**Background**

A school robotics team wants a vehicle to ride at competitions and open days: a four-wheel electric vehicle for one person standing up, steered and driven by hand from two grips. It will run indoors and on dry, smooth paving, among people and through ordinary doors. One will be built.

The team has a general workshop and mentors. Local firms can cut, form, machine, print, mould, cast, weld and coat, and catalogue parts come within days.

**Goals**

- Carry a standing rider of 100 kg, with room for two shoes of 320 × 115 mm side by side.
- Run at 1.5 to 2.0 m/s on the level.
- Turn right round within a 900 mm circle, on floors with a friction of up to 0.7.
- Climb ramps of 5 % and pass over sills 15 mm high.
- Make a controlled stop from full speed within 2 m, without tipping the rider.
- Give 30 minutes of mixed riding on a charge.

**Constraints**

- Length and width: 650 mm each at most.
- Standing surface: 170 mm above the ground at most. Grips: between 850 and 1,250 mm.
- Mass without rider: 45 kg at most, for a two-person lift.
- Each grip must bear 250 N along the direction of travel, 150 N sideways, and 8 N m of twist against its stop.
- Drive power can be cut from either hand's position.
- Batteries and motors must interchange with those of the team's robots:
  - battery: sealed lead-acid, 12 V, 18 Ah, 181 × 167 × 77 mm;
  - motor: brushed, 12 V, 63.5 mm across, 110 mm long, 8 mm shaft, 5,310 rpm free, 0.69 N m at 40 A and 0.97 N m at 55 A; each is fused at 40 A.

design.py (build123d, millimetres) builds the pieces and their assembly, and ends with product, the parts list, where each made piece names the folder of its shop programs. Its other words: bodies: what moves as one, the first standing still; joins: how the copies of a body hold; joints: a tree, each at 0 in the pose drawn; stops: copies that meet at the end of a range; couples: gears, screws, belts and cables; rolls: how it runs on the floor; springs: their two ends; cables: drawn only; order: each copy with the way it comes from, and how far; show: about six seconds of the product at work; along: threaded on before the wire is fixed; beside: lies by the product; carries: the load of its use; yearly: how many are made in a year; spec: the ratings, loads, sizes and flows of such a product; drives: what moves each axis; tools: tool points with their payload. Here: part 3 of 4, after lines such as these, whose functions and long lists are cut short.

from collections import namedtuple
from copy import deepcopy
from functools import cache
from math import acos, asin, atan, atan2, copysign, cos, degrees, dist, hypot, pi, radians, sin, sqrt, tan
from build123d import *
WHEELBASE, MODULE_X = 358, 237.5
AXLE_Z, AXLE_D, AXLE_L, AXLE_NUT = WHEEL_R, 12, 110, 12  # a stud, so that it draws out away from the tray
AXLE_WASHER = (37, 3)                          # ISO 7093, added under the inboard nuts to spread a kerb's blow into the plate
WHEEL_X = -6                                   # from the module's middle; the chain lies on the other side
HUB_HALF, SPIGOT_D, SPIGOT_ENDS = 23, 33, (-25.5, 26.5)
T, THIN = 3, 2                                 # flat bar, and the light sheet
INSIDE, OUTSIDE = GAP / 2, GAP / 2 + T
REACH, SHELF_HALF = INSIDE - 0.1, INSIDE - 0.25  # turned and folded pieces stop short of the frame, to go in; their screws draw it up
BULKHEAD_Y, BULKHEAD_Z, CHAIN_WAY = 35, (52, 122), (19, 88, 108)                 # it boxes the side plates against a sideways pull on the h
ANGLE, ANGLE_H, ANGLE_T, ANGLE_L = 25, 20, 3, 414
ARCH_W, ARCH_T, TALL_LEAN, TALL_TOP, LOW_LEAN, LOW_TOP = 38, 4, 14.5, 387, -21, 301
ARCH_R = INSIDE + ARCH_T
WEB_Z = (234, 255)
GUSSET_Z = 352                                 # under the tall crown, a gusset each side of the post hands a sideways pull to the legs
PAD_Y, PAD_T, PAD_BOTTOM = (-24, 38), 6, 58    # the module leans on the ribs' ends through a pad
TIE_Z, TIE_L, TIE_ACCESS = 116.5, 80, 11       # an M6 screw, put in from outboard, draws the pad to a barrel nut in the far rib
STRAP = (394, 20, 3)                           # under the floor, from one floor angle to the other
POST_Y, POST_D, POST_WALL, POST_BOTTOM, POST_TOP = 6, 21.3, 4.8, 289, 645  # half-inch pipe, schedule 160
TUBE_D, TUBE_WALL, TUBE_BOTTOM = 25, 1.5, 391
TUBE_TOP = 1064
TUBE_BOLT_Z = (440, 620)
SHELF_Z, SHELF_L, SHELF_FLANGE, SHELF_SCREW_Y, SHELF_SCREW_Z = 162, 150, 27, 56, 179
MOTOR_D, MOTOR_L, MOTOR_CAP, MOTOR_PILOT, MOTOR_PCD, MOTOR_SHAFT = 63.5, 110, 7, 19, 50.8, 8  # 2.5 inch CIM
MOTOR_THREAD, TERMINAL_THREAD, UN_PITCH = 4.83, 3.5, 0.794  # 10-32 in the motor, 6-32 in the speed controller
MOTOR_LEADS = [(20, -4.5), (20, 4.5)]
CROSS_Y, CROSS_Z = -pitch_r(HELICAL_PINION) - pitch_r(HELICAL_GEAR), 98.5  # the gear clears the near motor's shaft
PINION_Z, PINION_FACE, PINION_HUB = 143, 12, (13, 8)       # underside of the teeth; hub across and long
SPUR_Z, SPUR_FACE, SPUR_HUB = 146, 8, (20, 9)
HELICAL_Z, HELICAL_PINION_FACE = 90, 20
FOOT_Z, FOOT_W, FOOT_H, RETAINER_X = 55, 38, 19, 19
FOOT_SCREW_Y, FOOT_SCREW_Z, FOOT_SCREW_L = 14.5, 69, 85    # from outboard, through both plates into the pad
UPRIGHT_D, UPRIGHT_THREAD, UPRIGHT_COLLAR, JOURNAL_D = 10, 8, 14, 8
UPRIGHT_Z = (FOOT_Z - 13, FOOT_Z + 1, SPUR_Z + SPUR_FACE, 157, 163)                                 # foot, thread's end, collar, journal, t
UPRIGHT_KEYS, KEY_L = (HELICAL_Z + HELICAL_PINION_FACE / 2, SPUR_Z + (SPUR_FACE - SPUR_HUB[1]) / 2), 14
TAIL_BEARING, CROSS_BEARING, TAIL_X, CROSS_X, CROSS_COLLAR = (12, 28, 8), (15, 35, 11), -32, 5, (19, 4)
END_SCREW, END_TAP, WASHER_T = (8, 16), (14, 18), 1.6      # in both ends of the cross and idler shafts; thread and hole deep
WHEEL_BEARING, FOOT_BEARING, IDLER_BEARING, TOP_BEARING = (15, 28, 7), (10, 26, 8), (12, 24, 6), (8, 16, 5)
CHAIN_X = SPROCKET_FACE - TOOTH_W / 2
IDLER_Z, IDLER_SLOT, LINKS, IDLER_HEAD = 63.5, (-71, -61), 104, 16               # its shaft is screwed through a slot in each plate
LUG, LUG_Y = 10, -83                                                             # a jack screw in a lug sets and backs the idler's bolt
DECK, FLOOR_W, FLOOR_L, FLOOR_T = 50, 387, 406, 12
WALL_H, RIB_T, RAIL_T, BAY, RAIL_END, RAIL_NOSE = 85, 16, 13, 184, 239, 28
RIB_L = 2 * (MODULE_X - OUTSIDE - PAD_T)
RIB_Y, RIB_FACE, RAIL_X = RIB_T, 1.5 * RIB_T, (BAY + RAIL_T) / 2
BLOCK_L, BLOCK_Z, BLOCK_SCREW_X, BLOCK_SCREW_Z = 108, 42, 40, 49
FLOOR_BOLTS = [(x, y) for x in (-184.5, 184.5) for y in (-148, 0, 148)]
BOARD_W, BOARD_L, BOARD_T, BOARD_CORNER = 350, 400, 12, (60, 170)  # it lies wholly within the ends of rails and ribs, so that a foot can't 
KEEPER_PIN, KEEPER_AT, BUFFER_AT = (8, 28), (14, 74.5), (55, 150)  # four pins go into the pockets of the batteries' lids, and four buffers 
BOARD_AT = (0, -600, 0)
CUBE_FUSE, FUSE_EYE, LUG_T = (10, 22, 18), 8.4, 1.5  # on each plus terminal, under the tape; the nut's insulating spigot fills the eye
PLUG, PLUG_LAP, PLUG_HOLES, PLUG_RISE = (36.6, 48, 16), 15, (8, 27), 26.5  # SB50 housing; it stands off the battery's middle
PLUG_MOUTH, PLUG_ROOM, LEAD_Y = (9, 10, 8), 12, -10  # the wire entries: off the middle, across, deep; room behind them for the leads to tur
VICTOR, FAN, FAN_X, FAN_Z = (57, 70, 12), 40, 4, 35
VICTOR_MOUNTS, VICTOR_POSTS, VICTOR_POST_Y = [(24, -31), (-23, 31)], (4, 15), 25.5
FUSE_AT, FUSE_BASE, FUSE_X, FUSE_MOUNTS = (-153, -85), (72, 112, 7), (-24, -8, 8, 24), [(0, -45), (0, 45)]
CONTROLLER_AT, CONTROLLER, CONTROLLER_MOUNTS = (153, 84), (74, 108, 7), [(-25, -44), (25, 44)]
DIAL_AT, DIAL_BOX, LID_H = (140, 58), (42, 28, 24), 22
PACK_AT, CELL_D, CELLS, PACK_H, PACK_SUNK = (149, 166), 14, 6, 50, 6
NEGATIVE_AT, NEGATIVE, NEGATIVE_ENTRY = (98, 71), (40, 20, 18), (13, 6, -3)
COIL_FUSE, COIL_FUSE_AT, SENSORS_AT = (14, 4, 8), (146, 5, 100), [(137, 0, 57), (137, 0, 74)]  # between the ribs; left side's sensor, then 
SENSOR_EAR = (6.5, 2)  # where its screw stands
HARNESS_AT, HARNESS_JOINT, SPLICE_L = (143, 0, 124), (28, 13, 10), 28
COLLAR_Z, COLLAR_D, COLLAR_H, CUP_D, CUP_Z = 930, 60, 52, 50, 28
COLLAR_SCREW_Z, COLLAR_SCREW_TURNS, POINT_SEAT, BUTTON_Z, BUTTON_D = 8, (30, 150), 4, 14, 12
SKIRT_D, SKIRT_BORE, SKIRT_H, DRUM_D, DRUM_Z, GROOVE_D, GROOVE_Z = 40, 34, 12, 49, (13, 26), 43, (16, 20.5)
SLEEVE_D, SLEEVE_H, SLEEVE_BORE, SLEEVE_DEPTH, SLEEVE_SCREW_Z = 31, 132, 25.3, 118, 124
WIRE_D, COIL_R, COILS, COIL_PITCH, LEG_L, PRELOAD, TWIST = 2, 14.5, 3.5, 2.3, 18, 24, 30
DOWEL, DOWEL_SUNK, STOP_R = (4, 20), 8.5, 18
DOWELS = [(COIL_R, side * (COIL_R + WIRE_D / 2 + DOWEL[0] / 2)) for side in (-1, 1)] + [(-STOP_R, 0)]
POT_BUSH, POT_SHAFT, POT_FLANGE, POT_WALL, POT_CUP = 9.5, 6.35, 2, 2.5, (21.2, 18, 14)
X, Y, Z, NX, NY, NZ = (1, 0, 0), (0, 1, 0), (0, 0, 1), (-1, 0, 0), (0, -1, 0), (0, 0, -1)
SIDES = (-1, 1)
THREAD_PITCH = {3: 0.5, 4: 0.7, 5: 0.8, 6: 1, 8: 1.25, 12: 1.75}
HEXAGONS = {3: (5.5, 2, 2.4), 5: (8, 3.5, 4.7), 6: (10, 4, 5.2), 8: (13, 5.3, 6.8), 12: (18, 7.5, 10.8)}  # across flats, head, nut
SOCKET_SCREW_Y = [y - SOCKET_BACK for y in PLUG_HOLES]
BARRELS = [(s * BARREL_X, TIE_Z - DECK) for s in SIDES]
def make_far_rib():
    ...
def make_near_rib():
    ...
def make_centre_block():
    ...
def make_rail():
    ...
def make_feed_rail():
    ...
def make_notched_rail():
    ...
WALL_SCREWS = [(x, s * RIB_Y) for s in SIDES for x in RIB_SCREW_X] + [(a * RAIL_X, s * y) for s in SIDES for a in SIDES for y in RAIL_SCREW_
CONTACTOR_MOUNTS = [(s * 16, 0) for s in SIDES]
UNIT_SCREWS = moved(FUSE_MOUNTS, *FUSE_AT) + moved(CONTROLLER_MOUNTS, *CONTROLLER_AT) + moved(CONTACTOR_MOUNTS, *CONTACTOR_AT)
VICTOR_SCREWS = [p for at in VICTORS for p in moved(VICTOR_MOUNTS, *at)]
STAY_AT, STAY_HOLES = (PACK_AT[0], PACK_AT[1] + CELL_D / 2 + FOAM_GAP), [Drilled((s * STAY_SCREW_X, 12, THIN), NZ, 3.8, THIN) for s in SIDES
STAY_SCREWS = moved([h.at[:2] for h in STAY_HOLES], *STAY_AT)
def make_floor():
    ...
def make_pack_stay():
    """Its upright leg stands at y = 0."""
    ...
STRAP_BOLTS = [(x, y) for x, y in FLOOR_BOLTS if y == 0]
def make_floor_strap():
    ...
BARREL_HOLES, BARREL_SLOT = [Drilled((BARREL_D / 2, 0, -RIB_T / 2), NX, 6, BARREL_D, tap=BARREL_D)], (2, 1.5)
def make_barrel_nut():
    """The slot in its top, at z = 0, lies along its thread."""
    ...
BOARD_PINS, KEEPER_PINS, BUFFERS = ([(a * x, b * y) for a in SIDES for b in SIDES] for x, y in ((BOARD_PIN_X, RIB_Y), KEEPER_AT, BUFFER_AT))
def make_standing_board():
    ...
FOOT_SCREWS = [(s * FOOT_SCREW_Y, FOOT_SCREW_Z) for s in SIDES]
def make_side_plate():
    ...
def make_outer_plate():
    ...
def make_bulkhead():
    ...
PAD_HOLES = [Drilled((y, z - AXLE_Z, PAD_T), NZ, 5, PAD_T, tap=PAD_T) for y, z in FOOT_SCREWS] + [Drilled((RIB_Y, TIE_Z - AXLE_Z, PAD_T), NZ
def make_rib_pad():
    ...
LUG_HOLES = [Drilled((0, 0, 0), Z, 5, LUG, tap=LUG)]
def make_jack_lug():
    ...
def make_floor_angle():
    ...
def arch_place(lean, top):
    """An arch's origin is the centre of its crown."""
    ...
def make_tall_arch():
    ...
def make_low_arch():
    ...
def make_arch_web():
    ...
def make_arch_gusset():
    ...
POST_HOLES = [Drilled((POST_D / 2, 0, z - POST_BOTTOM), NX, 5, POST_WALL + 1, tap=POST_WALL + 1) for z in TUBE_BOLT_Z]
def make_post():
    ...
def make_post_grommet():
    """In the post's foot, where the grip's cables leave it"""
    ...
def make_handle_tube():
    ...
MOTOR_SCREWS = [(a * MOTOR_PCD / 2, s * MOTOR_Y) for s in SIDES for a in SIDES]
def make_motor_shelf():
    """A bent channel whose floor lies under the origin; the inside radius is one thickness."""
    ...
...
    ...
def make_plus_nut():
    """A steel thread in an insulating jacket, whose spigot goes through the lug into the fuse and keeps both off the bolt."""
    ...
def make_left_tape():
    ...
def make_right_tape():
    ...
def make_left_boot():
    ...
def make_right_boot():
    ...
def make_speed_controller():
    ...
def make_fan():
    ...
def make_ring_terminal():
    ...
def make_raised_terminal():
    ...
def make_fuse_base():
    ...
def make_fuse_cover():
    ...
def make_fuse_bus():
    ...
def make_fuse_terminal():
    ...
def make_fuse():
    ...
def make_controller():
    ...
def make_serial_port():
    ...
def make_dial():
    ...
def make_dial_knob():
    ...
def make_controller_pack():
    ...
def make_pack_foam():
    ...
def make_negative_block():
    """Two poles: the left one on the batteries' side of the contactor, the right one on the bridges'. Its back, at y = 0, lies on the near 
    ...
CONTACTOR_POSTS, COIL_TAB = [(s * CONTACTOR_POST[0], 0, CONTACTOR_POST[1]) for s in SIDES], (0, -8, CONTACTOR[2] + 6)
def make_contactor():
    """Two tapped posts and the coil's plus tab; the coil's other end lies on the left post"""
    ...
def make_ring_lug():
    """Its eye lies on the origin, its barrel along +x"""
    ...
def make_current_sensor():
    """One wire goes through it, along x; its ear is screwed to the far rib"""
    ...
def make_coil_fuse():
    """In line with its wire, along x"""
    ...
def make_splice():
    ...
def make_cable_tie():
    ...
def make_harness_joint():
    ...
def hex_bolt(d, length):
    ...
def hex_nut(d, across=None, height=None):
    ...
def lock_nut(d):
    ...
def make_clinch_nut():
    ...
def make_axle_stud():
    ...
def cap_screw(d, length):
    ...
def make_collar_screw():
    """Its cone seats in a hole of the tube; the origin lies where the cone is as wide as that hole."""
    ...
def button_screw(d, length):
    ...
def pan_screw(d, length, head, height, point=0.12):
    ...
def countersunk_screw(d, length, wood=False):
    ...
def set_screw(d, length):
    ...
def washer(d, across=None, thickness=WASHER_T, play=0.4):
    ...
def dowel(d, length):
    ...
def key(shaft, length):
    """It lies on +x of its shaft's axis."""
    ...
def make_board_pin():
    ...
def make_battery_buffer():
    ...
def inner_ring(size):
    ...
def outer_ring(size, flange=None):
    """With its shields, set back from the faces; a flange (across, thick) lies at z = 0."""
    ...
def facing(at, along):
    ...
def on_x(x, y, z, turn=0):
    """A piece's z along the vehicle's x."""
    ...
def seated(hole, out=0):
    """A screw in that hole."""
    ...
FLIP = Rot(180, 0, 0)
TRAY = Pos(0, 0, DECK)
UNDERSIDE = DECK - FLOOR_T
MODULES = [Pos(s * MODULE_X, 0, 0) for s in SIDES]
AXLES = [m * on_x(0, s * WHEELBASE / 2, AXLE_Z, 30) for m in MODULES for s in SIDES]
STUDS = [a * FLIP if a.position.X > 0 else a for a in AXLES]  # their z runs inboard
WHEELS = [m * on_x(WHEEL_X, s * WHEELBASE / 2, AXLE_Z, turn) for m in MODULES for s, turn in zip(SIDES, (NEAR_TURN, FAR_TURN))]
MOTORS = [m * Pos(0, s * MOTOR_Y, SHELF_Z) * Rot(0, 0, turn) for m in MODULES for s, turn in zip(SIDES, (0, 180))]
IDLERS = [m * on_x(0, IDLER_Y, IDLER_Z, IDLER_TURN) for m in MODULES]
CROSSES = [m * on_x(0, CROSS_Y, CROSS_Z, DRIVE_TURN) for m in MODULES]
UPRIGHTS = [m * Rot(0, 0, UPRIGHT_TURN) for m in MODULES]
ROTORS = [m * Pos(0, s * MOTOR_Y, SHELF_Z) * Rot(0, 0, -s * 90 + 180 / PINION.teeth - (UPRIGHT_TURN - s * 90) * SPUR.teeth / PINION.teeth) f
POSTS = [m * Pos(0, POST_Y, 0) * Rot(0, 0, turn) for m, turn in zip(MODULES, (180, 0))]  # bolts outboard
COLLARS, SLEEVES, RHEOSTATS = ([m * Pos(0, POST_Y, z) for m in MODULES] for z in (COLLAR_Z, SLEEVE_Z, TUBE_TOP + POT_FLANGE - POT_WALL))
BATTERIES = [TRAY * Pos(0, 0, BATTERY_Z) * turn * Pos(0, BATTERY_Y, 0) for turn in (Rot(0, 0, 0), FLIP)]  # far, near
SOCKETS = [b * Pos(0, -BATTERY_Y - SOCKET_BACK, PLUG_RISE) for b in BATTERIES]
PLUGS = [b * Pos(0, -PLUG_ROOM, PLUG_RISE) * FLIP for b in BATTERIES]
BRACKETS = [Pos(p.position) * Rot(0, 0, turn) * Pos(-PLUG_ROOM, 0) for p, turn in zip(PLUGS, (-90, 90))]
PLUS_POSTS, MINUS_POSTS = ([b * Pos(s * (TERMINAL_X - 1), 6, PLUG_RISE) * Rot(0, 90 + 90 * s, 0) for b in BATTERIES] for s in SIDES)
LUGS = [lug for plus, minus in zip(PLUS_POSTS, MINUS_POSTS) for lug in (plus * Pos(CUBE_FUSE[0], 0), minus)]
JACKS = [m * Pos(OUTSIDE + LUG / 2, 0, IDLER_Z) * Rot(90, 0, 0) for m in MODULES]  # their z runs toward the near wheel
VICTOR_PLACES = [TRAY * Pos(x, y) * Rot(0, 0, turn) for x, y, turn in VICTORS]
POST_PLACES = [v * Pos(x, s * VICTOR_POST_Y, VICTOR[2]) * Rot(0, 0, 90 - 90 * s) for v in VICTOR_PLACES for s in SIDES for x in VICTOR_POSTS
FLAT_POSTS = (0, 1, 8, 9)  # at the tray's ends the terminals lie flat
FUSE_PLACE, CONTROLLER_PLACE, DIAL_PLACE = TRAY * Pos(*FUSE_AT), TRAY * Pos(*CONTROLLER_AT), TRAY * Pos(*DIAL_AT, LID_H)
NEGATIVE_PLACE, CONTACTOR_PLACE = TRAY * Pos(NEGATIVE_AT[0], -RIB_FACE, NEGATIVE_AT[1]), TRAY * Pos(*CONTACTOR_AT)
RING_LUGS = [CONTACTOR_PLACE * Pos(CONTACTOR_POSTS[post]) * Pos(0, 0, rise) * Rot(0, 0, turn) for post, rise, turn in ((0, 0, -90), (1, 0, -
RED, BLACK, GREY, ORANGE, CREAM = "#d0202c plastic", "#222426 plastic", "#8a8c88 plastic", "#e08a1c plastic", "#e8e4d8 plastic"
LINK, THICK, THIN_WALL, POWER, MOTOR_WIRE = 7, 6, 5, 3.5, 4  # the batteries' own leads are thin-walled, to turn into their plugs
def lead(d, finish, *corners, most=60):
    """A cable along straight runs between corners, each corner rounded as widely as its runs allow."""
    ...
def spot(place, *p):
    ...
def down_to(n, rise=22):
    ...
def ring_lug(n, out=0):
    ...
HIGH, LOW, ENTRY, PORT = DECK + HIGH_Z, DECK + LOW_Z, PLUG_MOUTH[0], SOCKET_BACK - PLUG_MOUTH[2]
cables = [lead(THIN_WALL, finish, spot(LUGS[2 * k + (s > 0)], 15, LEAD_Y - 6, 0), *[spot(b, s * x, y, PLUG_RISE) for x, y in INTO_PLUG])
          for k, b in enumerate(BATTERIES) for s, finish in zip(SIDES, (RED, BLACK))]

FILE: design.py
cables += [
    lead(THICK, RED, (-ENTRY, -PORT, HIGH), (-ENTRY, -42, HIGH - 1), (-50, -37, 93), (-90, -39, 74), spot(FUSE_PLACE, 30.5, 33, 16)),
    lead(THICK, BLACK, (ENTRY, -PORT, HIGH), (ENTRY, -42, HIGH - 1), (52, -42, 112), (78, -38, 122)),
    lead(THICK, RED, (-ENTRY, PORT, LOW), (-ENTRY, 44, LOW), (-56, 44, LOW), (-64, 0, LOW + 1), (-156, 0, LOW + 1), spot(FUSE_PLACE, -3, 41, 14)),
    lead(THICK, BLACK, (ENTRY, PORT, LOW), (ENTRY, 44, LOW), (26, 46, 82), ring_lug(2)),
    lead(THICK, BLACK, ring_lug(0), ring_lug(0, 7), (61, -11, 98), (62, -36, 108), (78, -35, 116)),
    lead(LINK, BLACK, ring_lug(1), ring_lug(1, 12), spot(NEGATIVE_PLACE, NEGATIVE_ENTRY[0], 13, NEGATIVE_ENTRY[2] - 4), spot(NEGATIVE_PLACE, NEGATIVE_ENTRY[0], -NEGATIVE_ENTRY[1], NEGATIVE_ENTRY[2])),
]

# The fused wires loop back in a tied bundle and go through the ribs.
BUNDLE = [(-187, -176, 74), (-190, -140, 94), (-189, -108, 98), (-181, -60, 99)]


def fused(k, *onward):
    x, (dx, dz) = FUSE_AT[0] + FUSE_X[k], ((1.8, 1.8), (1.8, -1.8), (-1.8, 1.8), (-1.8, -1.8))[k]
    loop = [(x, -128, 64), (x, -143, 64), *([(-163, -166, 66), (-174, -187, 69)], [(-157, -168, 65), (-171, -187, 67)], [(-146, -172, 64), (-168, -192, 70)], [(-138, -174, 63), (-166, -197, 66)])[k]]
    return lead(POWER, RED, *loop, *[(a + dx, b, c + dz) for a, b, c in BUNDLE], *onward)


def along_gap(y, z):
    """Rightward between the ribs: over the low socket, then under the contactor's links."""
    return [(-60, y, z), (24, y, z), (52, y, z - 12), (96, y, z - 12)]


cables += [
    fused(0, (-146, -42, 101), (-146, 26, 101), *down_to(14)),
    fused(1, (-142, -46, 97), (-144.5, 5.7, 97.5), (-110, 5.7, 78), *along_gap(5.7, 73), (128, 5.7, 66), (130, 3, 90), (130, -30, 90), (122, -60, 100), (124, -108, 101), *down_to(2)),
    fused(2, (-171, -36, 101), (-171, 32, 101), (-146, 48, 114), (-126, 66, 104), (-126, 116, 101), *down_to(10)),
    fused(3, (-166, -38, 96), (-168, 2, 97), (-146, 0, 84), (-110, -5.7, 75), *along_gap(-5.7, 73), (112, -5.7, 72), (124, 0, 74), (151, 0, 74), (161, 1, 88), (158, -24, 92), *down_to(6, 14)),
    lead(POWER, BLACK, (118, -36, 116), *down_to(7, 34)),
    lead(POWER, BLACK, (118, -41, 120), (133, -43, 118), (127, -72, 105), (129, -104, 105), *down_to(3, 27)),
    lead(POWER, BLACK, (118, -32, 120), (150, -34, 120), (173, -48, 100), (172, -28, 89), (172, 0, 88), (172, 0, 57), (120, 0, 57), *along_gap(1.9, 73)[::-1], (-104, 1.9, 86), (-120, 1.9, 102),
         (-141.5, 1.9, 102), (-141.5, 30, 99), (-131, 66, 103), (-131, 110, 105), *down_to(11, 27)),
    lead(POWER, BLACK, (118, -30, 125), (152, -30, 126), (166, -50, 114), (166, -28, 93), (166, -1, 92), (166, -1.9, 65.5), (120, -1.9, 65.5), *along_gap(-1.9, 73)[::-1], (-104, -1.9, 86), (-120, -1.9, 102),
         (-141, -1.9, 102), (-141, -38, 105), (-165, -38, 105), (-165, -10, 102), (-165, 28, 99), *down_to(15)),
]

# Motor wires climb between the arches' legs and coil under the tall crown. In a module, u runs outboard.
COIL_Z, COIL_RS, COIL_YS = 347.5, (32, 27.8), (-10, -14.2)
SPLICES, TIES = [], [facing(Vector(a) + (Vector(b) - Vector(a)) * f, Vector(b) - Vector(a)) for a, b, f in zip(BUNDLE, BUNDLE[1:], (0.55, 0.5, 0.6))]
FROM_BRIDGE = {  # by module, near motor then far, red then black: the run as far as the side plate
    (0, 0, 0): [*down_to(12, 25)[::-1], (-180, 108, 102), (-186, 50, 120)],
    (0, 0, 1): [*down_to(13, 21)[::-1], (-185, 113, 98), (-190, 52, 118)],
    (0, 1, 0): [*down_to(8, 19)[::-1], (-178, 210, 74), (-180, 150, 86), (-183, 90, 104), (-185, 52, 128)],
    (0, 1, 1): [*down_to(9, 15)[::-1], (-187, 212, 70), (-185, 150, 84), (-189, 90, 106), (-190, 54, 127)],
    (1, 0, 0): [*down_to(4, 26)[::-1], (178, -96, 104), (183, -50, 124)],
    (1, 0, 1): [*down_to(5, 21)[::-1], (185, -100, 99), (187, -52, 121)],
    (1, 1, 0): [*down_to(0, 18)[::-1], (180, -204, 74), (184, -140, 88), (188, -86, 116), (187, -54, 132)],
    (1, 1, 1): [*down_to(1, 15)[::-1], (189, -203, 68), (190, -140, 82), (192, -86, 114), (192, -56, 131)],
}


def coil(r, y, way):
    """Over the top of the coil, outboard if way is 1."""
    return [(way * u, y + (z - COIL_Z - r) * 0.25, z) for u, z in ((-r, COIL_Z + 0.414 * r), (-0.414 * r, COIL_Z + r), (0.414 * r, COIL_Z + r), (r, COIL_Z + 0.414 * r))]

for m, side in enumerate(SIDES):
    def within(*points):
        return [(side * (MODULE_X + u), y, z) for u, y, z in points]

    for pole, finish in enumerate((RED, BLACK)):
        r, step, reach = COIL_RS[pole], 4.3 * pole, SPLICE_L / 2 - 4
        for far in (0, 1):
            lane, grommet = -13 + 4.3 * (2 * far + pole), spot(MOTORS[2 * m + far], *MOTOR_LEADS[pole], MOTOR_L + 2)
            climb = [*FROM_BRIDGE[m, far, pole], (side * (191 - 1.5 * pole), -side * 28 + lane / 2, 146 + 5 * far)] + within((-45, lane + 6, 196), (-27 + step, 2 * far - 9 + far * 3, 232))
            out_of_motor = [grommet, (*grommet[:2], grommet[2] + 12)]
            if far:
                u, y, z = 2 * pole, 33 + 7 * pole, 330 - 3 * pole
                supply = within((-25 + step, -13, 270), (-25 + step, -22, 300), (-26 + step, -8, 324), (-32, y - 14, z + 8), (-28, y + 2, z), (u - reach, y, z))
                onward = within((30, y + 10, z - 24), (31, y, z), (u + reach, y, z)) if side < 0 else within((10, y + 22, z - 30), (34, y + 19, z - 8), (31, y, z), (u + reach, y, z))
            else:
                u, y, z = -3 + 3 * pole, -30 + 7 * pole, 325 + 2 * pole
                supply = within((-31 + step, -14, 266), (-31 + step, -22, 296), (-r, -24, 328), *coil(r, COIL_YS[0], 1), (r, y + 4, z), (u + reach, y, z))
                onward = within((r, -28 + pole, 330), *coil(r, COIL_YS[1], -1), (-r, y + 2, z), (u - reach, y, z))
            cables += [lead(MOTOR_WIRE, finish, *climb, *supply), lead(MOTOR_WIRE, finish, *out_of_motor, *onward)]
            SPLICES.append(facing(*within((u, y, z)), X))
    mean = sum(COIL_RS) / 2
    TIES += [Location(Plane(*within((a * mean * 0.707, sum(COIL_YS) / 2 - 2.2, COIL_Z + mean * 0.707)), x_dir=NY, z_dir=(side * a, -0.25, -1))) for a in SIDES]

    # Grip and stop cables come down inside the post, and meet in the harness joint between the ribs.
    switch = spot(COLLARS[m] * seated(COLLAR_HOLES[2]), 0, 0, -17)
    for d, u, start, y in ((4, 1.3, [spot(RHEOSTATS[m], 0, 0, -16)], 2), (3, -2.3, [switch, *within((-2.3, POST_Y + 3, COLLAR_Z + BUTTON_Z - 2))], -2)):
        run = within((u, POST_Y, 700), (u, POST_Y, 279), (u - 12, 4, 253), (-34, 11 + u, 215), (-44, 10 + u, 178))
        end = HARNESS_AT[0] + side * HARNESS_JOINT[0] / 2, y, HARNESS_AT[2]
        gap = [(187, y, 126), end] if side > 0 else [(-186, y, 120), (-124, y, 114), (-80, y, 86), *along_gap(y, 84)[1:3], (71, y, 76), (71, y, 122), end]
        cables.append(lead(d, GREY, *start, *run, *gap))

# Controller: harness, servo leads, dial and pack; and each fan's pair.
HEADER = [spot(CONTROLLER_PLACE, 30.5, y, CONTROLLER[2] + 9) for y in (-37, -33, -29, -25, -10, -7, -4)]
for k, finish in enumerate((RED, CREAM, ORANGE, BLACK)):  # 5 V, both wipers, ground
    cables.append(lead(1.6, finish, (157, 1.8 * k - 4, 121), (177.5 + 1.8 * k, 1.8 * k - 5, 117), (178.3 + 1.8 * k, 8, 102), (HEADER[k][0], HEADER[k][1], 101), HEADER[k]))
for k, finish in enumerate((RED, CREAM, BLACK)):
    cables.append(lead(1.4, finish, (134 + 1.5 * k, DIAL_AT[1] + DIAL_BOX[1] / 2, 86), (134 + 1.5 * k, 104 - 1.5 * k, 90), (190 - 1.5 * k, 98 - 1.5 * k, 96), (*HEADER[k + 4][:2], 84), HEADER[k + 4]))
for k in (0, 1):  # the stop loop, out and back
    socket = spot(CONTROLLER_PLACE, 12 + 6 * k, 49, CONTROLLER[2] + 10)
    cables.append(lead(1.4, RED, (157, -5.5 + 1.6 * k, 119.8), (178 + 1.6 * k, -6.5 + 1.2 * k, 111), (180 + 1.6 * k, 6, 97.5), (180 + 1.6 * k, 28, 97.5), (192 + 1.6 * k, 46, 84), (192 + 1.6 * k, 118 + 2 * k, 82), (*socket[:2], 80), socket))
for k, v in enumerate(VICTOR_PLACES):
    pin, socket = spot(CONTROLLER_PLACE, -34, -8.5 + 6 * k, CONTROLLER[2] + 8), spot(v, -22.5, -20, VICTOR[2] + 5)
    x, z = 111.8 + 2.4 * (k % 2), 80.5 + 3 * (k // 2)
    across = [(x, -30, z), (x, socket[1] + 22, z + 4)] if k < 2 else [(x, 1, z), *along_gap(5.8 - 2.4 * (k % 2), 78)[::-1], (-96, 5.5, 101 - 3 * (k % 2)), (-x + 1, 3, 101 - 2.5 * (k % 2)), (-x + 1, 20, 101 - 2.5 * (k % 2)), (-x + 1, 40, 99), (-x, socket[1] - 24, 92)]
    cables.append(lead(2, ORANGE, pin, (*pin[:2], 78 + k), (x, pin[1] - 18, z), *across, (*socket[:2], 88), socket))
    for post, finish in zip((2, 3), (RED, BLACK)):
        x = VICTOR_POSTS[post - 2]
        cables.append(lead(1.2, finish, spot(v, x - 5, FAN / 2, FAN_Z + 3), spot(v, x - 5, 28, FAN_Z + 3), spot(v, x - 1, VICTOR_POST_Y, VICTOR[2] + 3.2)))
for k, finish in enumerate((RED, BLACK)):
    socket = spot(CONTROLLER_PLACE, 12 + 3 * k, 53, CONTROLLER[2] + 10)
    cables.append(lead(2, finish, (184, 163 + 2.5 * k, DECK - PACK_SUNK + PACK_H), (184, 162 + 2.5 * k, 106 + 2 * k), (190 + 2 * k, 146, 104 + 2 * k), (*socket[:2], 84), socket))
for at, up in zip(SENSORS_AT, (1, -1)):
    x, _, z = Vector(at) + Vector(3, 0, 4.3 * up)
    cables.append(lead(2, GREY, (x, 2, z), (148, 2, z), (148, 14, 65.5 - 1.5 * up), spot(CONTROLLER_PLACE, -5, -52, 15.5 - 1.5 * up)))
cables += [  # the coil's loop
    lead(1.4, RED, spot(VICTOR_PLACES[1], VICTOR_POSTS[0] + 1, VICTOR_POST_Y, VICTOR[2] + 3.2), (154, -46, 90), (162, -30, 95), (161, 6, 96), spot(Pos(COIL_FUSE_AT), COIL_FUSE[0] / 2, 0, 0)),
    lead(1.4, RED, spot(Pos(COIL_FUSE_AT), -COIL_FUSE[0] / 2, 0, 0), (133, 5, 100), (133, 2, HARNESS_AT[2] - HARNESS_JOINT[2] / 2)),
    lead(1.4, ORANGE, (HARNESS_AT[0] - HARNESS_JOINT[0] / 2, 5, 122), (84, 6, 116), (68, 6, 100), (68, 6, 88), spot(CONTACTOR_PLACE, *COIL_TAB[:2], COIL_TAB[2] + 6), spot(CONTACTOR_PLACE, *COIL_TAB)),
]


if __name__ == "__main__":
    rail, floor_angle, tall_arch, low_arch = make_rail(), make_floor_angle(), make_tall_arch(), make_low_arch()
    battery, connector = make_battery(), make_connector()

    def copies(piece, places, *offsets):
        return [place * offset * piece for place in places for offset in offsets or [Pos()]]

    def high(z):
        return Pos(0, 0, z)

    inboard = [Rot(0, 0, turn) * Pos(OUTSIDE - MODULE_X, 0) for turn in (0, 180)]
    jack_tip = HEXAGONS[8][0] / 2 - IDLER_Y
    in_wall, out_wall = ([m * on_x(s * way * (INSIDE + T / 2) - T / 2, 0, AXLE_Z) for m, s in zip(MODULES, SIDES)] for way in SIDES)
    shaft_ends = [high(-OUTSIDE) * FLIP, high(OUTSIDE)]
    idler_seats = [high(IDLER_X), high(CHAIN_X)]
    foot_seats = [facing((s * (MODULE_X + OUTSIDE), y, z), (s, 0, 0)) for s in SIDES for y, z in FOOT_SCREWS]
    still = [m * on_x(0, y, z, 30) for m in MODULES for y, z in ((CROSS_Y, CROSS_Z), (IDLER_Y, IDLER_Z))]
    wheel_seats = [high(SPIGOT_ENDS[0]), high(SPIGOT_ENDS[1] - WHEEL_BEARING[2])]
    assembly = Compound(children=[
        TRAY * make_floor(),  # Floor-1
        TRAY * Pos(0, RIB_Y) * make_far_rib(),  # Far rib-1
        TRAY * Pos(0, -RIB_Y) * make_near_rib(),  # Near rib-1
        TRAY * make_centre_block(),  # Centre block-1
        *[TRAY * Pos(s * RAIL_X, 0) * rail for s in SIDES],  # Rail
        TRAY * Pos(-RAIL_X, 0) * Rot(0, 0, 180) * make_feed_rail(),  # Feed rail-1
        TRAY * Pos(RAIL_X, 0) * Rot(0, 0, 180) * make_notched_rail(),  # Notched rail-1
        *copies(countersunk_screw(5, 35, True), [Pos(*p, UNDERSIDE) * FLIP for p in WALL_SCREWS]),  # Wall screw
        *copies(countersunk_screw(3.5, 40, True), [TRAY * Pos(0, y, WALL_H) for y in SOCKET_SCREW_Y]),  # Socket screw
        Pos(0, -SOCKET_SCREW_Y[0], UNDERSIDE) * FLIP * countersunk_screw(3.5, 45, True),  # Low socket screw-1
        *copies(countersunk_screw(4, 45, True), [facing((s * BLOCK_SCREW_X, -RIB_FACE, DECK + BLOCK_SCREW_Z), NY) for s in SIDES]),  # Block screw
        Pos(BOARD_AT) * make_standing_board(),  # Standing board-1
        *copies(make_board_pin(), [Pos(BOARD_AT) * Pos(*p, 2) for p in BOARD_PINS]),  # Board pin
        *copies(dowel(*KEEPER_PIN), [Pos(BOARD_AT) * Pos(*p, 1) for p in KEEPER_PINS]),  # Battery pin
        *copies(make_battery_buffer(), [Pos(BOARD_AT) * Pos(*p, BOARD_T) * FLIP for p in BUFFERS]),  # Battery buffer
        *copies(make_side_plate(), in_wall),  # Side plate
        *copies(make_outer_plate(), out_wall),  # Outer plate
        *copies(make_bulkhead(), MODULES, Pos(0, BULKHEAD_Y + THIN, 0) * Rot(90, 0, 0)),  # Bulkhead
        *copies(floor_angle, inboard, high(UNDERSIDE - ANGLE_T)),  # Floor angle
        *copies(make_rib_pad(), [on_x(s * (RIB_L + PAD_T) / 2 - PAD_T / 2, 0, AXLE_Z) for s in SIDES]),  # Rib pad
        *copies(make_jack_lug(), JACKS, high(-LUG_Y)),  # Jack lug
        *copies(tall_arch, MODULES, arch_place(TALL_LEAN, TALL_TOP)),  # Tall arch
        *copies(low_arch, MODULES, arch_place(LOW_LEAN, LOW_TOP)),  # Low arch
        *copies(make_arch_web(), MODULES, on_x(-ARCH_R, 0, WEB_Z[0]), on_x(INSIDE, 0, WEB_Z[0])),  # Arch web
        *copies(make_post(), POSTS, high(POST_BOTTOM)),  # Post
        *copies(make_arch_gusset(), MODULES, *[Pos(0, POST_Y, GUSSET_Z) * Rot(0, 0, turn) * Rot(90, 0, 0) for turn in (0, 180)]),  # Arch gusset
        *copies(make_post_grommet(), POSTS, high(POST_BOTTOM)),  # Post grommet
        *copies(cap_screw(6, TIE_L), [facing((s * (MODULE_X - OUTSIDE), RIB_Y, TIE_Z), (s, 0, 0)) for s in SIDES]),  # Tie screw
        *copies(make_barrel_nut(), [TRAY * Pos(x, RIB_FACE, z) * Rot(-90, 0, 0) for x, z in BARRELS]),  # Barrel nut
        high(UNDERSIDE - ANGLE_T - STRAP[2] / 2) * make_floor_strap(),  # Floor strap-1
        *copies(hex_bolt(6, 25), [Pos(*p, DECK + WASHER_T) for p in FLOOR_BOLTS if p not in STRAP_BOLTS]),  # Floor bolt
        *copies(hex_bolt(6, 30), [Pos(*p, DECK + WASHER_T) for p in STRAP_BOLTS]),  # Strap bolt
        *copies(washer(6), [Pos(*p, DECK) for p in FLOOR_BOLTS]),  # Floor washer
        *copies(lock_nut(6), [Pos(*p, UNDERSIDE - ANGLE_T - STRAP[2] * (p in STRAP_BOLTS)) * FLIP for p in FLOOR_BOLTS]),  # Floor nut
        *copies(make_motor_shelf(), MODULES, high(SHELF_Z)),  # Motor shelf
        *copies(make_clinch_nut(), MODULES, *[facing((a * (SHELF_HALF - T), s * SHELF_SCREW_Y, SHELF_SCREW_Z), (-a, 0, 0)) for s in SIDES for a in SIDES]),  # Shelf nut
        *copies(countersunk_screw(4, 10), MODULES, *[facing((a * ARCH_R, s * SHELF_SCREW_Y, SHELF_SCREW_Z), (a, 0, 0)) for s in SIDES for a in SIDES]),  # Shelf screw
        *copies(make_motor(), MOTORS),  # Motor
        *copies(make_motor_cap(), MOTORS, high(MOTOR_L)),  # Motor cap
        *copies(make_motor_grommet(), MOTORS, *[Pos(*p, MOTOR_L) for p in MOTOR_LEADS]),  # Motor grommet
        *copies(make_motor_rotor(), ROTORS),  # Motor rotor
        *copies(button_screw(MOTOR_THREAD, 9.5), MODULES, *[Pos(*p, SHELF_Z - T) * FLIP for p in MOTOR_SCREWS]),  # Motor screw
        *copies(key(MOTOR_SHAFT, PINION_FACE), ROTORS, high(PINION_Z + PINION_FACE / 2 - SHELF_Z)),  # Motor key
        *copies(make_motor_pinion(), ROTORS, high(PINION_Z - SHELF_Z)),  # Motor pinion
        *copies(set_screw(3, 3), ROTORS, high(PINION_Z - SHELF_Z) * seated(PINION_HOLES[0], 0.5)),  # Pinion screw
        *copies(make_upright_shaft(), UPRIGHTS, high(UPRIGHT_Z[0])),  # Upright shaft
        *copies(key(UPRIGHT_D, KEY_L), UPRIGHTS, *map(high, UPRIGHT_KEYS)),  # Upright key
        *copies(make_spur_gear(), UPRIGHTS, high(SPUR_Z)),  # Spur gear
        *copies(make_helical_pinion(), UPRIGHTS, high(HELICAL_Z)),  # Helical pinion
        *copies(make_gear_spacer(), UPRIGHTS, high(FOOT_Z + FOOT_BEARING[2]), high(HELICAL_Z + HELICAL_PINION_FACE)),  # Gear spacer
        *copies(washer(8), UPRIGHTS, high(FOOT_Z - WASHER_T)),  # Upright washer
        *copies(lock_nut(8), UPRIGHTS, high(FOOT_Z - WASHER_T) * FLIP),  # Upright nut
        *copies(inner_ring(TOP_BEARING), MODULES, high(SHELF_Z - T - 1.1)),  # Top bearing inner
        *copies(outer_ring(TOP_BEARING, (18, 1.1)), MODULES, high(SHELF_Z - T - 1.1)),  # Top bearing outer
        *copies(inner_ring(FOOT_BEARING), MODULES, high(FOOT_Z)),  # Foot bearing inner
        *copies(outer_ring(FOOT_BEARING), MODULES, high(FOOT_Z)),  # Foot bearing outer
        *copies(make_foot_block(), MODULES, high(FOOT_Z)),  # Foot block
        *copies(make_bearing_retainer(), MODULES, high(FOOT_Z - THIN)),  # Bearing retainer
        *copies(button_screw(4, 10), MODULES, *[Pos(*p, FOOT_Z - THIN) * FLIP for p in RETAINER_SCREWS]),  # Retainer screw
        *copies(cap_screw(5, FOOT_SCREW_L), foot_seats, high(1)),  # Foot screw
        *copies(washer(5, thickness=1, play=0.3), foot_seats),  # Foot washer
        *copies(make_cross_shaft(), still[::2]),  # Cross shaft
        *copies(make_helical_gear(), CROSSES),  # Helical gear
        *copies(make_drive_sprocket(), CROSSES, high(CHAIN_X)),  # Drive sprocket
        *copies(countersunk_screw(3, 8), CROSSES, *[high(CHAIN_X) * seated(h) for h in FLANGE_HOLES]),  # Flange screw
        *copies(inner_ring(TAIL_BEARING), CROSSES, high(TAIL_X)),  # Tail bearing inner
        *copies(outer_ring(TAIL_BEARING), CROSSES, high(TAIL_X)),  # Tail bearing outer
        *copies(inner_ring(CROSS_BEARING), CROSSES, high(CROSS_X)),  # Cross bearing inner
        *copies(outer_ring(CROSS_BEARING), CROSSES, high(CROSS_X)),  # Cross bearing outer
        *copies(make_idler_shaft(), still[1::2]),  # Idler shaft
        *copies(make_idler_spacer(), IDLERS, high(-REACH)),  # Idler spacer
        *copies(make_idler_sprocket(), IDLERS, high(CHAIN_X)),  # Idler sprocket
        *copies(inner_ring(IDLER_BEARING), IDLERS, *idler_seats),  # Idler bearing inner
        *copies(outer_ring(IDLER_BEARING), IDLERS, *idler_seats),  # Idler bearing outer
        *copies(washer(END_SCREW[0]), still, *shaft_ends),  # Shaft washer
        *copies(hex_bolt(*END_SCREW), still, *[end * high(WASHER_T) for end in shaft_ends]),  # Shaft screw
        *copies(hex_bolt(5, 30), JACKS, high(jack_tip + 30)),  # Jack screw
        *copies(hex_nut(5, 8, 2.5), JACKS, high(LUG - LUG_Y)),  # Jack nut
        *copies(make_chain(), MODULES, on_x(CHAIN_X, 0, AXLE_Z)),  # Chain
        *copies(make_tyre(), WHEELS),  # Tyre
        *copies(make_wheel_hub(), WHEELS),  # Wheel hub
        *copies(make_wheel_sprocket(), WHEELS, high(CHAIN_X - WHEEL_X)),  # Wheel sprocket
        *copies(make_hub_plate(), WHEELS, high(-HUB_HALF - THIN)),  # Hub plate
        *copies(hex_bolt(5, 60), WHEELS, *[Pos(*p, -HUB_HALF - THIN) * FLIP for p in HUB_BOLT_PLACES]),  # Hub bolt
        *copies(inner_ring(WHEEL_BEARING), WHEELS, *wheel_seats),  # Wheel bearing inner
        *copies(outer_ring(WHEEL_BEARING), WHEELS, *wheel_seats),  # Wheel bearing outer
        *copies(make_hub_spacer(), WHEELS, high(SPIGOT_ENDS[0] + WHEEL_BEARING[2])),  # Hub spacer
        *copies(make_short_spacer(), AXLES, high(-REACH)),  # Short spacer
        *copies(make_long_spacer(), AXLES, high(REACH) * FLIP),  # Long spacer
        *copies(make_axle_stud(), STUDS, high((AXLE_L + AXLE_WASHER[1]) / 2)),  # Axle stud
        *copies(washer(AXLE_D, *AXLE_WASHER, 1), STUDS, high(OUTSIDE)),  # Axle washer
        *copies(hex_nut(AXLE_D, height=AXLE_NUT), STUDS, high(-OUTSIDE) * FLIP, high(OUTSIDE + AXLE_WASHER[1])),  # Axle nut
        *copies(make_handle_tube(), POSTS, high(TUBE_BOTTOM)),  # Handle tube
        *copies(hex_bolt(5, 12), POSTS, *[facing((TUBE_D / 2 + 5.3, 0, z), X) for z in TUBE_BOLT_Z]),  # Handle bolt
        *copies(hex_nut(5, 8, 2.5), POSTS, *[facing((TUBE_D / 2, 0, z), X) for z in TUBE_BOLT_Z]),  # Handle nut
        *copies(make_grip_collar(), COLLARS),  # Grip collar
        *copies(make_collar_screw(), COLLARS, *[seated(h, -COLLAR_WALL) for h in COLLAR_HOLES[:2]]),  # Collar screw
        *copies(dowel(*DOWEL), COLLARS, *[Pos(*p, CUP_Z - DOWEL_SUNK) for p in DOWELS]),  # Grip dowel
        *copies(make_stop_switch(), COLLARS, seated(COLLAR_HOLES[2])),  # Stop switch
        *copies(make_stop_button(), COLLARS, seated(COLLAR_HOLES[2])),  # Stop button
        *copies(button_screw(4, 8), COLLARS, seated(COLLAR_HOLES[3])),  # Keeper screw
        *copies(make_centring_spring(), SLEEVES, high(WIRE_D / 2 + 0.5)),  # Centring spring
        *copies(make_grip_sleeve(), SLEEVES),  # Grip sleeve
        *copies(set_screw(4, 12), SLEEVES, facing((POT_SHAFT / 2 - 0.8 + 12, 0, SLEEVE_SCREW_Z), X)),  # Sleeve screw
        *copies(make_rubber_grip(), SLEEVES, high(DRUM_Z[1])),  # Rubber grip
        *copies(make_rheostat_mount(), POSTS, high(TUBE_TOP)),  # Rheostat mount
        *copies(make_rheostat(), RHEOSTATS),  # Rheostat
        *copies(make_rheostat_shaft(), RHEOSTATS),  # Rheostat shaft
        *copies(hex_nut(POT_BUSH, 12.7, 2.4), RHEOSTATS, high(POT_WALL)),  # Rheostat nut
        BATTERIES[0] * battery,  # Far battery-1
        BATTERIES[1] * battery,  # Near battery-1
        *copies(connector, SOCKETS),  # Socket
        *copies(connector, PLUGS),  # Plug
        *copies(make_plug_bracket(), BRACKETS),  # Plug bracket
        *copies(make_plug_sleeve(), PLUGS, Pos(0, PLUG_HOLES[0])),  # Plug sleeve
        *copies(countersunk_screw(3, 30), BRACKETS, seated(BRACKET_HOLES[0])),  # Plug screw
        *copies(lock_nut(3), BRACKETS, Pos(PLUG_ROOM + PLUG_HOLES[0], 0, BRACKET_TOP)),  # Plug nut
        *copies(make_battery_fuse(), PLUS_POSTS),  # Battery fuse
        *copies(make_fuse_lug(), LUGS[::2]),  # Fuse lug
        *copies(make_cable_lug(), LUGS[1::2]),  # Cable lug
        *copies(hex_bolt(6, 20), PLUS_POSTS, facing((-2, 0, 0), NX)),  # Plus bolt
        *copies(make_plus_nut(), LUGS[::2], facing((LUG_T, 0, 0), X)),  # Plus nut
        *copies(hex_bolt(6, 12), MINUS_POSTS, facing((-2, 0, 0), NX)),  # Minus bolt
        *copies(lock_nut(6), MINUS_POSTS, facing((LUG_T, 0, 0), X)),  # Minus nut
        BATTERIES[0] * make_left_tape(),  # Left tape-1
        BATTERIES[0] * make_right_tape(),  # Right tape-1
        BATTERIES[1] * make_left_boot(),  # Left boot-1
        BATTERIES[1] * make_right_boot(),  # Right boot-1
        *copies(make_speed_controller(), VICTOR_PLACES),  # Speed controller
        *copies(make_fan(), VICTOR_PLACES, Pos(FAN_X, 0, FAN_Z)),  # Fan
        *copies(pan_screw(3.5, 16, 6.6, 2.9, 0.8), [TRAY * Pos(*p, 6) for p in VICTOR_SCREWS]),  # Mounting screw

        *copies(make_ring_terminal(), [POST_PLACES[k] for k in FLAT_POSTS]),  # Ring terminal
        *copies(make_raised_terminal(), [p for k, p in enumerate(POST_PLACES) if k not in FLAT_POSTS]),  # Raised terminal
        *copies(pan_screw(TERMINAL_THREAD, 6.35, 6.5, 2.4), POST_PLACES, high(0.8)),  # Terminal screw
        FUSE_PLACE * make_fuse_base(),  # Fuse base-1
        FUSE_PLACE * make_fuse_bus(),  # Fuse bus-1
        *copies(make_fuse_terminal(), [FUSE_PLACE * Pos(x, 0) for x in FUSE_X]),  # Fuse terminal
        *copies(make_fuse(), [FUSE_PLACE * Pos(x, 0) for x in FUSE_X]),  # Fuse
        FUSE_PLACE * make_fuse_cover(),  # Fuse cover-1
        *copies(countersunk_screw(4, 16), [Pos(*p, UNDERSIDE) * FLIP for p in UNIT_SCREWS]),  # Unit screw
        NEGATIVE_PLACE * make_negative_block(),  # Negative block-1
        NEGATIVE_PLACE * facing((0, -12, 0), NY) * pan_screw(4.2, 25, 8, 3.5, 0.8),  # Negative screw-1
        CONTACTOR_PLACE * make_contactor(),  # Contactor-1
        *copies(make_ring_lug(), RING_LUGS),  # Ring lug
        *copies(hex_bolt(6, 10), RING_LUGS[1:], high(LUG_T)),  # Contactor bolt
        *copies(make_current_sensor(), [Pos(at) for at in SENSORS_AT]),  # Current sensor
        *copies(pan_screw(2.9, 9.5, 5.6, 2.4, 0.7), [Pos(at) * facing((SENSOR_EAR[0], RIB_T / 2 - SENSOR_EAR[1], 0), NY) for at in SENSORS_AT]),  # Sensor screw
        Pos(COIL_FUSE_AT) * make_coil_fuse(),  # Coil fuse-1
        CONTROLLER_PLACE * make_controller(),  # Controller-1
        CONTROLLER_PLACE * Pos(-12, 48, CONTROLLER[2]) * make_serial_port(),  # Serial port-1
        DIAL_PLACE * make_dial(),  # Dial-1
        DIAL_PLACE * high(DIAL_BOX[2]) * make_dial_knob(),  # Dial knob-1
        TRAY * Pos(*PACK_AT, -PACK_SUNK) * make_controller_pack(),  # Controller pack-1
        TRAY * Pos(*STAY_AT) * make_pack_stay(),  # Pack stay-1
        *copies(pan_screw(3.5, 13, 6.6, 2.9, 0.8), [TRAY * Pos(*p, THIN) for p in STAY_SCREWS]),  # Stay screw
        TRAY * Pos(*STAY_AT, 4) * make_pack_foam(),  # Pack foam-1
        *copies(make_splice(), SPLICES),  # Butt splice
        *copies(make_cable_tie(), TIES),  # Cable tie
        Pos(HARNESS_AT) * make_harness_joint(),  # Harness joint-1
    ])


# ---- The product

def made(material, finish, *names, **more):
    return {n: {"folder": n.lower().replace(" ", "_"), "material": material, "finish": finish, **more} for n in names}


def bought(name, finish, material, grams, **more):
    return {"bought": name, "finish": finish, "material": material, "grams": grams, **more}


def thread(d, pitch, start, end, male=False):
    return {"male": male, "d": d, "pitch": pitch, "from": list(start), "to": list(end)}


def tapped(holes):
    return [thread(h.d, h.pitch or THREAD_PITCH[h.d], h.at, Vector(h.at) + Vector(h.along) * h.tap) for h in holes if h.tap]


def of(name, k, count=1):
    """The copies of a piece in the k-th set (module, wheel, motor) that has count of them."""
    return [f"{name}-{(k - 1) * count + n + 1}" for n in range(count)]


def each(k, *names, count=1):
    return [c for name in names for c in of(name, k, count)]


def put(copies, way=None, travel=0, **more):
    return {"put": [copies] if isinstance(copies, str) else copies, **({"from": list(way), "travel": travel} if way else {}), **more}


def pointing(place, way):
    return tuple(round(v, 6) for v in (place * Pos(way)).position - place.position)


WHEEL, MOTOR = "8 x 2 inch wheel, moulded hub and solid tyre", "CIM brushed DC motor 12 V 337 W"
CONTROLLER_NAME, FUSE_BLOCK = "educational robot controller 7.2 V, 8 servo outputs", "four-way maxi fuse distribution block 12 V 160 A"
VICTOR_NAME, POT, DIAL, STOP = "Victor 884 speed controller 12 V 40 A with fan", "rheostat 100 kOhm linear", "speed limit potentiometer with dial", "latching stop switch 2 NC 24 V 2 A M12"
STEEL, FRAME_STEEL, WHITE, GEAR_STEEL = "mild steel S235", "structural steel S355", "#e4e8e6 paint", "case-hardening steel 16MnCr5"
pieces = {
    **made("HDPE", "#eef0ea plastic", "Floor", "Far rib", "Near rib", "Centre block", "Rail", "Feed rail", "Notched rail"),
    **made("plywood", "plywood", "Standing board"),
    **made(FRAME_STEEL, WHITE, "Side plate", "Outer plate", "Bulkhead", "Tall arch", "Low arch", "Arch web", "Arch gusset"),
    **made(FRAME_STEEL, WHITE, "Rib pad", threads=tapped(PAD_HOLES)),
    **made(STEEL, WHITE, "Jack lug", threads=tapped(LUG_HOLES)),
    **made(FRAME_STEEL, "#c0a83c paint", "Floor angle"),
    **made(FRAME_STEEL, WHITE, "Post", threads=tapped(POST_HOLES)),
    **made(FRAME_STEEL, "zinc steel", "Handle tube"),
    **made(STEEL, "zinc steel", "Motor shelf", "Hub plate", "Bearing retainer"),
    **made(GEAR_STEEL, "steel", "Motor pinion", threads=tapped(PINION_HOLES)),
    **made(GEAR_STEEL, "steel", "Spur gear", "Helical pinion"),
    **made("phosphor bronze", "tin", "Helical gear", threads=tapped(HELICAL_HOLES)),  # worm bronze CuSn12, continuously cast
    **made("alloy steel 42CrMo4", "steel", "Upright shaft", threads=[thread(UPRIGHT_THREAD, 1.25, (0, 0, 0), (0, 0, UPRIGHT_RELIEF[1]), True)]),
    **made("alloy steel 42CrMo4", "steel", "Cross shaft", threads=tapped(end_holes(cross_profile()))),
    **made("alloy steel 42CrMo4", "steel", "Idler shaft", threads=tapped(end_holes(idler_shaft_profile()))),
    **made("aluminium 6061-T6", "aluminium", "Foot block", threads=tapped(RETAINER_HOLES)),
    **made("aluminium 6061-T6", "aluminium", "Barrel nut", threads=tapped(BARREL_HOLES)),
    **made("free-cutting steel 11SMnPb30", "zinc steel", "Short spacer", "Long spacer", "Hub spacer", "Idler spacer", "Gear spacer"),
    **made("alloy steel 42CrMo4", "blackened steel", "Drive sprocket"),
    **made("steel C45", "blackened steel", "Idler sprocket"),
    **made("aluminium 7075-T6", "#55534e aluminium", "Wheel sprocket", threads=[thread(5, 0.8, (*p, WHEEL_SPROCKET[3]), (*p, WHEEL_SPROCKET[4])) for p in HUB_BOLT_PLACES]),
    **made("aluminium 6061-T6", "aluminium", "Grip collar", threads=tapped(COLLAR_HOLES)),
    **made("aluminium 6061-T6", "aluminium", "Rheostat mount", "Floor strap"),
    **made("acetal (POM)", "black plastic", "Grip sleeve", threads=tapped(SLEEVE_HOLES)),
    **made("spring steel", "steel", "Centring spring"),
    **made("aluminium 6063-T6", "aluminium", "Plug bracket", "Pack stay"),
    "Tyre": bought(WHEEL, "black rubber", "rubber", 430),
    "Wheel hub": bought(WHEEL, "#dcdcd6 plastic", "PA6", 190),
    "Chain": bought(f"ANSI 35 roller chain, {LINKS} links", "#77736c steel", "steel", 330),
    "Motor": bought(MOTOR, "black paint", "steel", 700, threads=[thread(MOTOR_THREAD, UN_PITCH, (s * MOTOR_PCD / 2, 0, 0), (s * MOTOR_PCD / 2, 0, 9.5)) for s in SIDES]),
    "Motor cap": bought(MOTOR, "aluminium", "aluminium", 70),
    "Motor grommet": bought(MOTOR, "black rubber", "rubber", 0.1),
    "Motor rotor": bought(MOTOR, "steel", "steel", 500),
    "Far battery": bought("sealed lead-acid battery 12 V 18 Ah", "#55585c plastic", "ABS", 5400),
    "Near battery": bought("sealed lead-acid battery 12 V 18 Ah", "#a4b0b6 plastic", "ABS", 5400),
    "Socket": bought("SB50 two-pole connector with 80 A contacts for 8 AWG, vehicle side", "#c81e14 plastic", "PC", 35),
    "Plug": bought("SB50 two-pole connector with 80 A contacts for 8 AWG, battery side", "#c81e14 plastic", "PC", 35),
    "Plug sleeve": bought("stainless spacer sleeve 3.5 x 3.05 x 18", "steel", "stainless steel 304", 0.3),
    "Battery fuse": bought("bolt-on cube fuse 58 V 80 A", "black plastic", "PA6", 18),
    "Plus nut": bought("insulating nut M6 with spigot, for a cube fuse", "black plastic", "steel", 3, threads=[thread(6, 1, (0, 0, -4), (0, 0, 6))]),
    "Fuse lug": bought("crimp flag lug 8 AWG M8", "tin", "copper", 8),
    "Ring lug": bought("crimp ring lug 8 to 6 AWG M6", "tin", "copper", 6),
    "Contactor": bought("DC contactor 12 V 160 A, normally open, coil 12 V 0.3 A with diode", "black plastic", "PBT-GF30", 95,
                        threads=[thread(6, 1, p, (*p[:2], p[2] - 10)) for p in CONTACTOR_POSTS] + [thread(4, 0.7, (*p, 0), (*p, 5.5)) for p in CONTACTOR_MOUNTS]),
    "Current sensor": bought("Hall current sensor 5 V 100 A, through-hole type, with lead", "black plastic", "PA6", 3),
    "Coil fuse": bought("in-line resettable fuse 16 V 2 A", "black plastic", "PA6", 0.5),
    "Cable lug": bought("crimp flag lug 8 AWG M6", "tin", "copper", 9),
    **{n: bought(f"silver cloth tape, {n.lower()}", "#b4b8b8 plastic", "fabric", 6) for n in ("Left tape", "Right tape")},
    **{n: bought(f"rubber insulating tape, {n.lower()}", "black rubber", "rubber", 5) for n in ("Left boot", "Right boot")},
    "Speed controller": bought(VICTOR_NAME, "#26282a plastic", "ABS", 95, threads=[thread(TERMINAL_THREAD, UN_PITCH, (x, s * VICTOR_POST_Y, VICTOR[2]), (x, s * VICTOR_POST_Y, VICTOR[2] - 7)) for s in SIDES for x in VICTOR_POSTS]),
    "Fan": bought(VICTOR_NAME, "#38393a plastic", "PBT-GF30", 15),
    "Ring terminal": bought("insulated ring terminal 12 AWG", "#b8a018 plastic", "copper", 2),
    "Raised terminal": bought("insulated ring terminal 12 AWG, right-angled", "#b8a018 plastic", "copper", 2),
    "Fuse base": bought(FUSE_BLOCK, "clear", "PC", 50, threads=[thread(4, 0.7, (*p, 0), (*p, 5.5)) for p in FUSE_MOUNTS]),
    "Fuse bus": bought(FUSE_BLOCK, "gold", "brass", 150),
    "Fuse terminal": bought(FUSE_BLOCK, "gold", "brass", 30),
    "Fuse": bought("maxi blade fuse 40 A", "black plastic", "PA6", 7),
    "Fuse cover": bought("clear cover of the fuse block", "clear", "PC", 35),
    "Negative block": bought("two-pole terminal block 12 V 160 A", "#d2c4a6 plastic", "PA6", 45),
    "Controller": bought(CONTROLLER_NAME, "#1e2220 plastic", "ABS", 120, threads=[thread(4, 0.7, (*p, 0), (*p, 5.5)) for p in CONTROLLER_MOUNTS]),
    "Serial port": bought(CONTROLLER_NAME, "zinc steel", "steel", 10),
    "Dial": bought(DIAL, "black plastic", "ABS", 30),
    "Dial knob": bought(DIAL, "#e8e0c0 plastic", "acetal (POM)", 3),
    "Controller pack": bought("NiCd pack 7.2 V 700 mAh, six AA cells, with resettable fuse", "#1496c8 plastic", "PVC", 140),
    "Pack foam": bought("self-adhesive hook-and-loop pad 50 x 24, foam-backed", "black rubber", "foam", 1),
    "Board pin": bought("cone-point locating pin 4 x 26", "steel", "steel", 2.3),
    "Butt splice": bought("insulated butt splice 12 AWG", "#e8c828 plastic", "copper", 1.5),
    "Cable tie": bought("cable tie 3 mm", "#e4dcd4 plastic", "PA6", 0.2),
    "Harness joint": bought("fourteen-way in-line plug, taped", "#50d0a8 plastic", "PA6", 5),
    "Rheostat": bought(POT, "zinc steel", "steel", 8, threads=[thread(POT_BUSH, 0.79, (0, 0, 0), (0, 0, 9), True)]),
    "Rheostat shaft": bought(POT, "aluminium", "aluminium", 3),
    "Rheostat nut": bought("panel nut 3/8-32", "zinc steel", "steel", 1, threads=[thread(POT_BUSH, 0.79, (0, 0, 0), (0, 0, 2.4))]),
    "Stop switch": bought(STOP, "black plastic", "PA6", 6, threads=[thread(BUTTON_D, 0.75, (0, 0, 0), (0, 0, -14), True)]),
    "Stop button": bought(STOP, "red plastic", "PA6", 3),
    "Rubber grip": bought("closed-end rubber handle grip 31 x 110", "black rubber", "rubber", 40),
    "Motor key": bought("parallel key DIN 6885 A 2x2x12", "steel", "steel", 0.4),
    "Upright key": bought("parallel key DIN 6885 A 3x3x14", "steel", "steel", 1),
    "Axle stud": bought("double-end stud DIN 2509 M12x110 8.8", "zinc steel", "steel", 90,
                        threads=[thread(AXLE_D, 1.75, (0, 0, a), (0, 0, b), True) for a, b in ((0, -22), (22 - AXLE_L, -AXLE_L))]),
    "Axle washer": bought("large washer ISO 7093 M12", "zinc steel", "steel", 22),
    "Axle nut": bought("all-metal lock nut ISO 7042 M12", "zinc steel", "steel", 17, threads=[thread(AXLE_D, 1.75, (0, 0, 0), (0, 0, AXLE_NUT))]),
    "Motor screw": bought("button head screw 10-32 x 3/8", "zinc steel", "steel", 2, threads=[thread(MOTOR_THREAD, UN_PITCH, (0, 0, 0), (0, 0, -9.5), True)]),
    "Terminal screw": bought("pan head screw 6-32 x 1/4", "zinc steel", "steel", 0.8, threads=[thread(TERMINAL_THREAD, UN_PITCH, (0, 0, 0), (0, 0, -6.35), True)]),
    "Collar screw": bought("cone-point set screw ISO 4027 M5x16", "blackened steel", "steel", 1.7, threads=[thread(5, 0.8, (0, 0, 14.6), (0, 0, 0.5), True)]),
    "Grip dowel": bought("hardened dowel pin ISO 8734 4x20", "steel", "steel", 2),
    "Post grommet": bought("push-in rubber grommet 12 x 8.5", "black rubber", "rubber", 0.6),
    "Top bearing inner": bought("flanged ball bearing F688ZZ 8x16x5", "steel", "steel", 1.5),
    "Top bearing outer": bought("flanged ball bearing F688ZZ 8x16x5", "steel", "steel", 3),
    **{f"{n} bearing {ring}": {"bought": f"BEARING {size}"} for n, size in (("Wheel", 6902), ("Foot", 6000), ("Tail", 6001), ("Cross", 6202), ("Idler", 6901)) for ring in ("inner", "outer")},
    **{n: {"bought": b} for n, b in {
        "Wall screw": "WOOD 5x35", "Socket screw": "WOOD 3.5x40", "Low socket screw": "WOOD 3.5x45", "Block screw": "WOOD 4x45", "Tie screw": "ISO4762 M6x80",
        "Battery pin": "ISO2338 8x28", "Battery buffer": "FOOT 20x7", "Floor bolt": "ISO4017 M6x25", "Strap bolt": "ISO4017 M6x30", "Floor washer": "ISO7089 M6", "Floor nut": "ISO7040 M6",
        "Shelf screw": "ISO10642 M4x10", "Shelf nut": "CLINCH M4", "Pinion screw": "ISO4026 M3x3", "Upright washer": "ISO7089 M8", "Upright nut": "ISO7040 M8",
        "Retainer screw": "ISO7380 M4x10", "Foot screw": "ISO4762 M5x85", "Foot washer": "ISO7089 M5", "Flange screw": "ISO10642 M3x8",
        "Shaft screw": "ISO4017 M8x16", "Shaft washer": "ISO7089 M8", "Jack screw": "ISO4017 M5x30", "Jack nut": "ISO4035 M5",
        "Hub bolt": "ISO4017 M5x60", "Handle bolt": "ISO4017 M5x12", "Handle nut": "ISO4035 M5", "Keeper screw": "ISO7380 M4x8", "Sleeve screw": "ISO4026 M4x12",
        "Plug screw": "ISO10642 M3x30", "Plug nut": "ISO10511 M3", "Plus bolt": "ISO4017 M6x20", "Minus bolt": "ISO4017 M6x12", "Minus nut": "ISO7040 M6",
        "Mounting screw": "TAPPING 3.5x16", "Unit screw": "ISO10642 M4x16", "Negative screw": "TAPPING 4.2x25", "Contactor bolt": "ISO4017 M6x10", "Stay screw": "TAPPING 3.5x13",
        "Sensor screw": "TAPPING 2.9x9.5"}.items()},
}
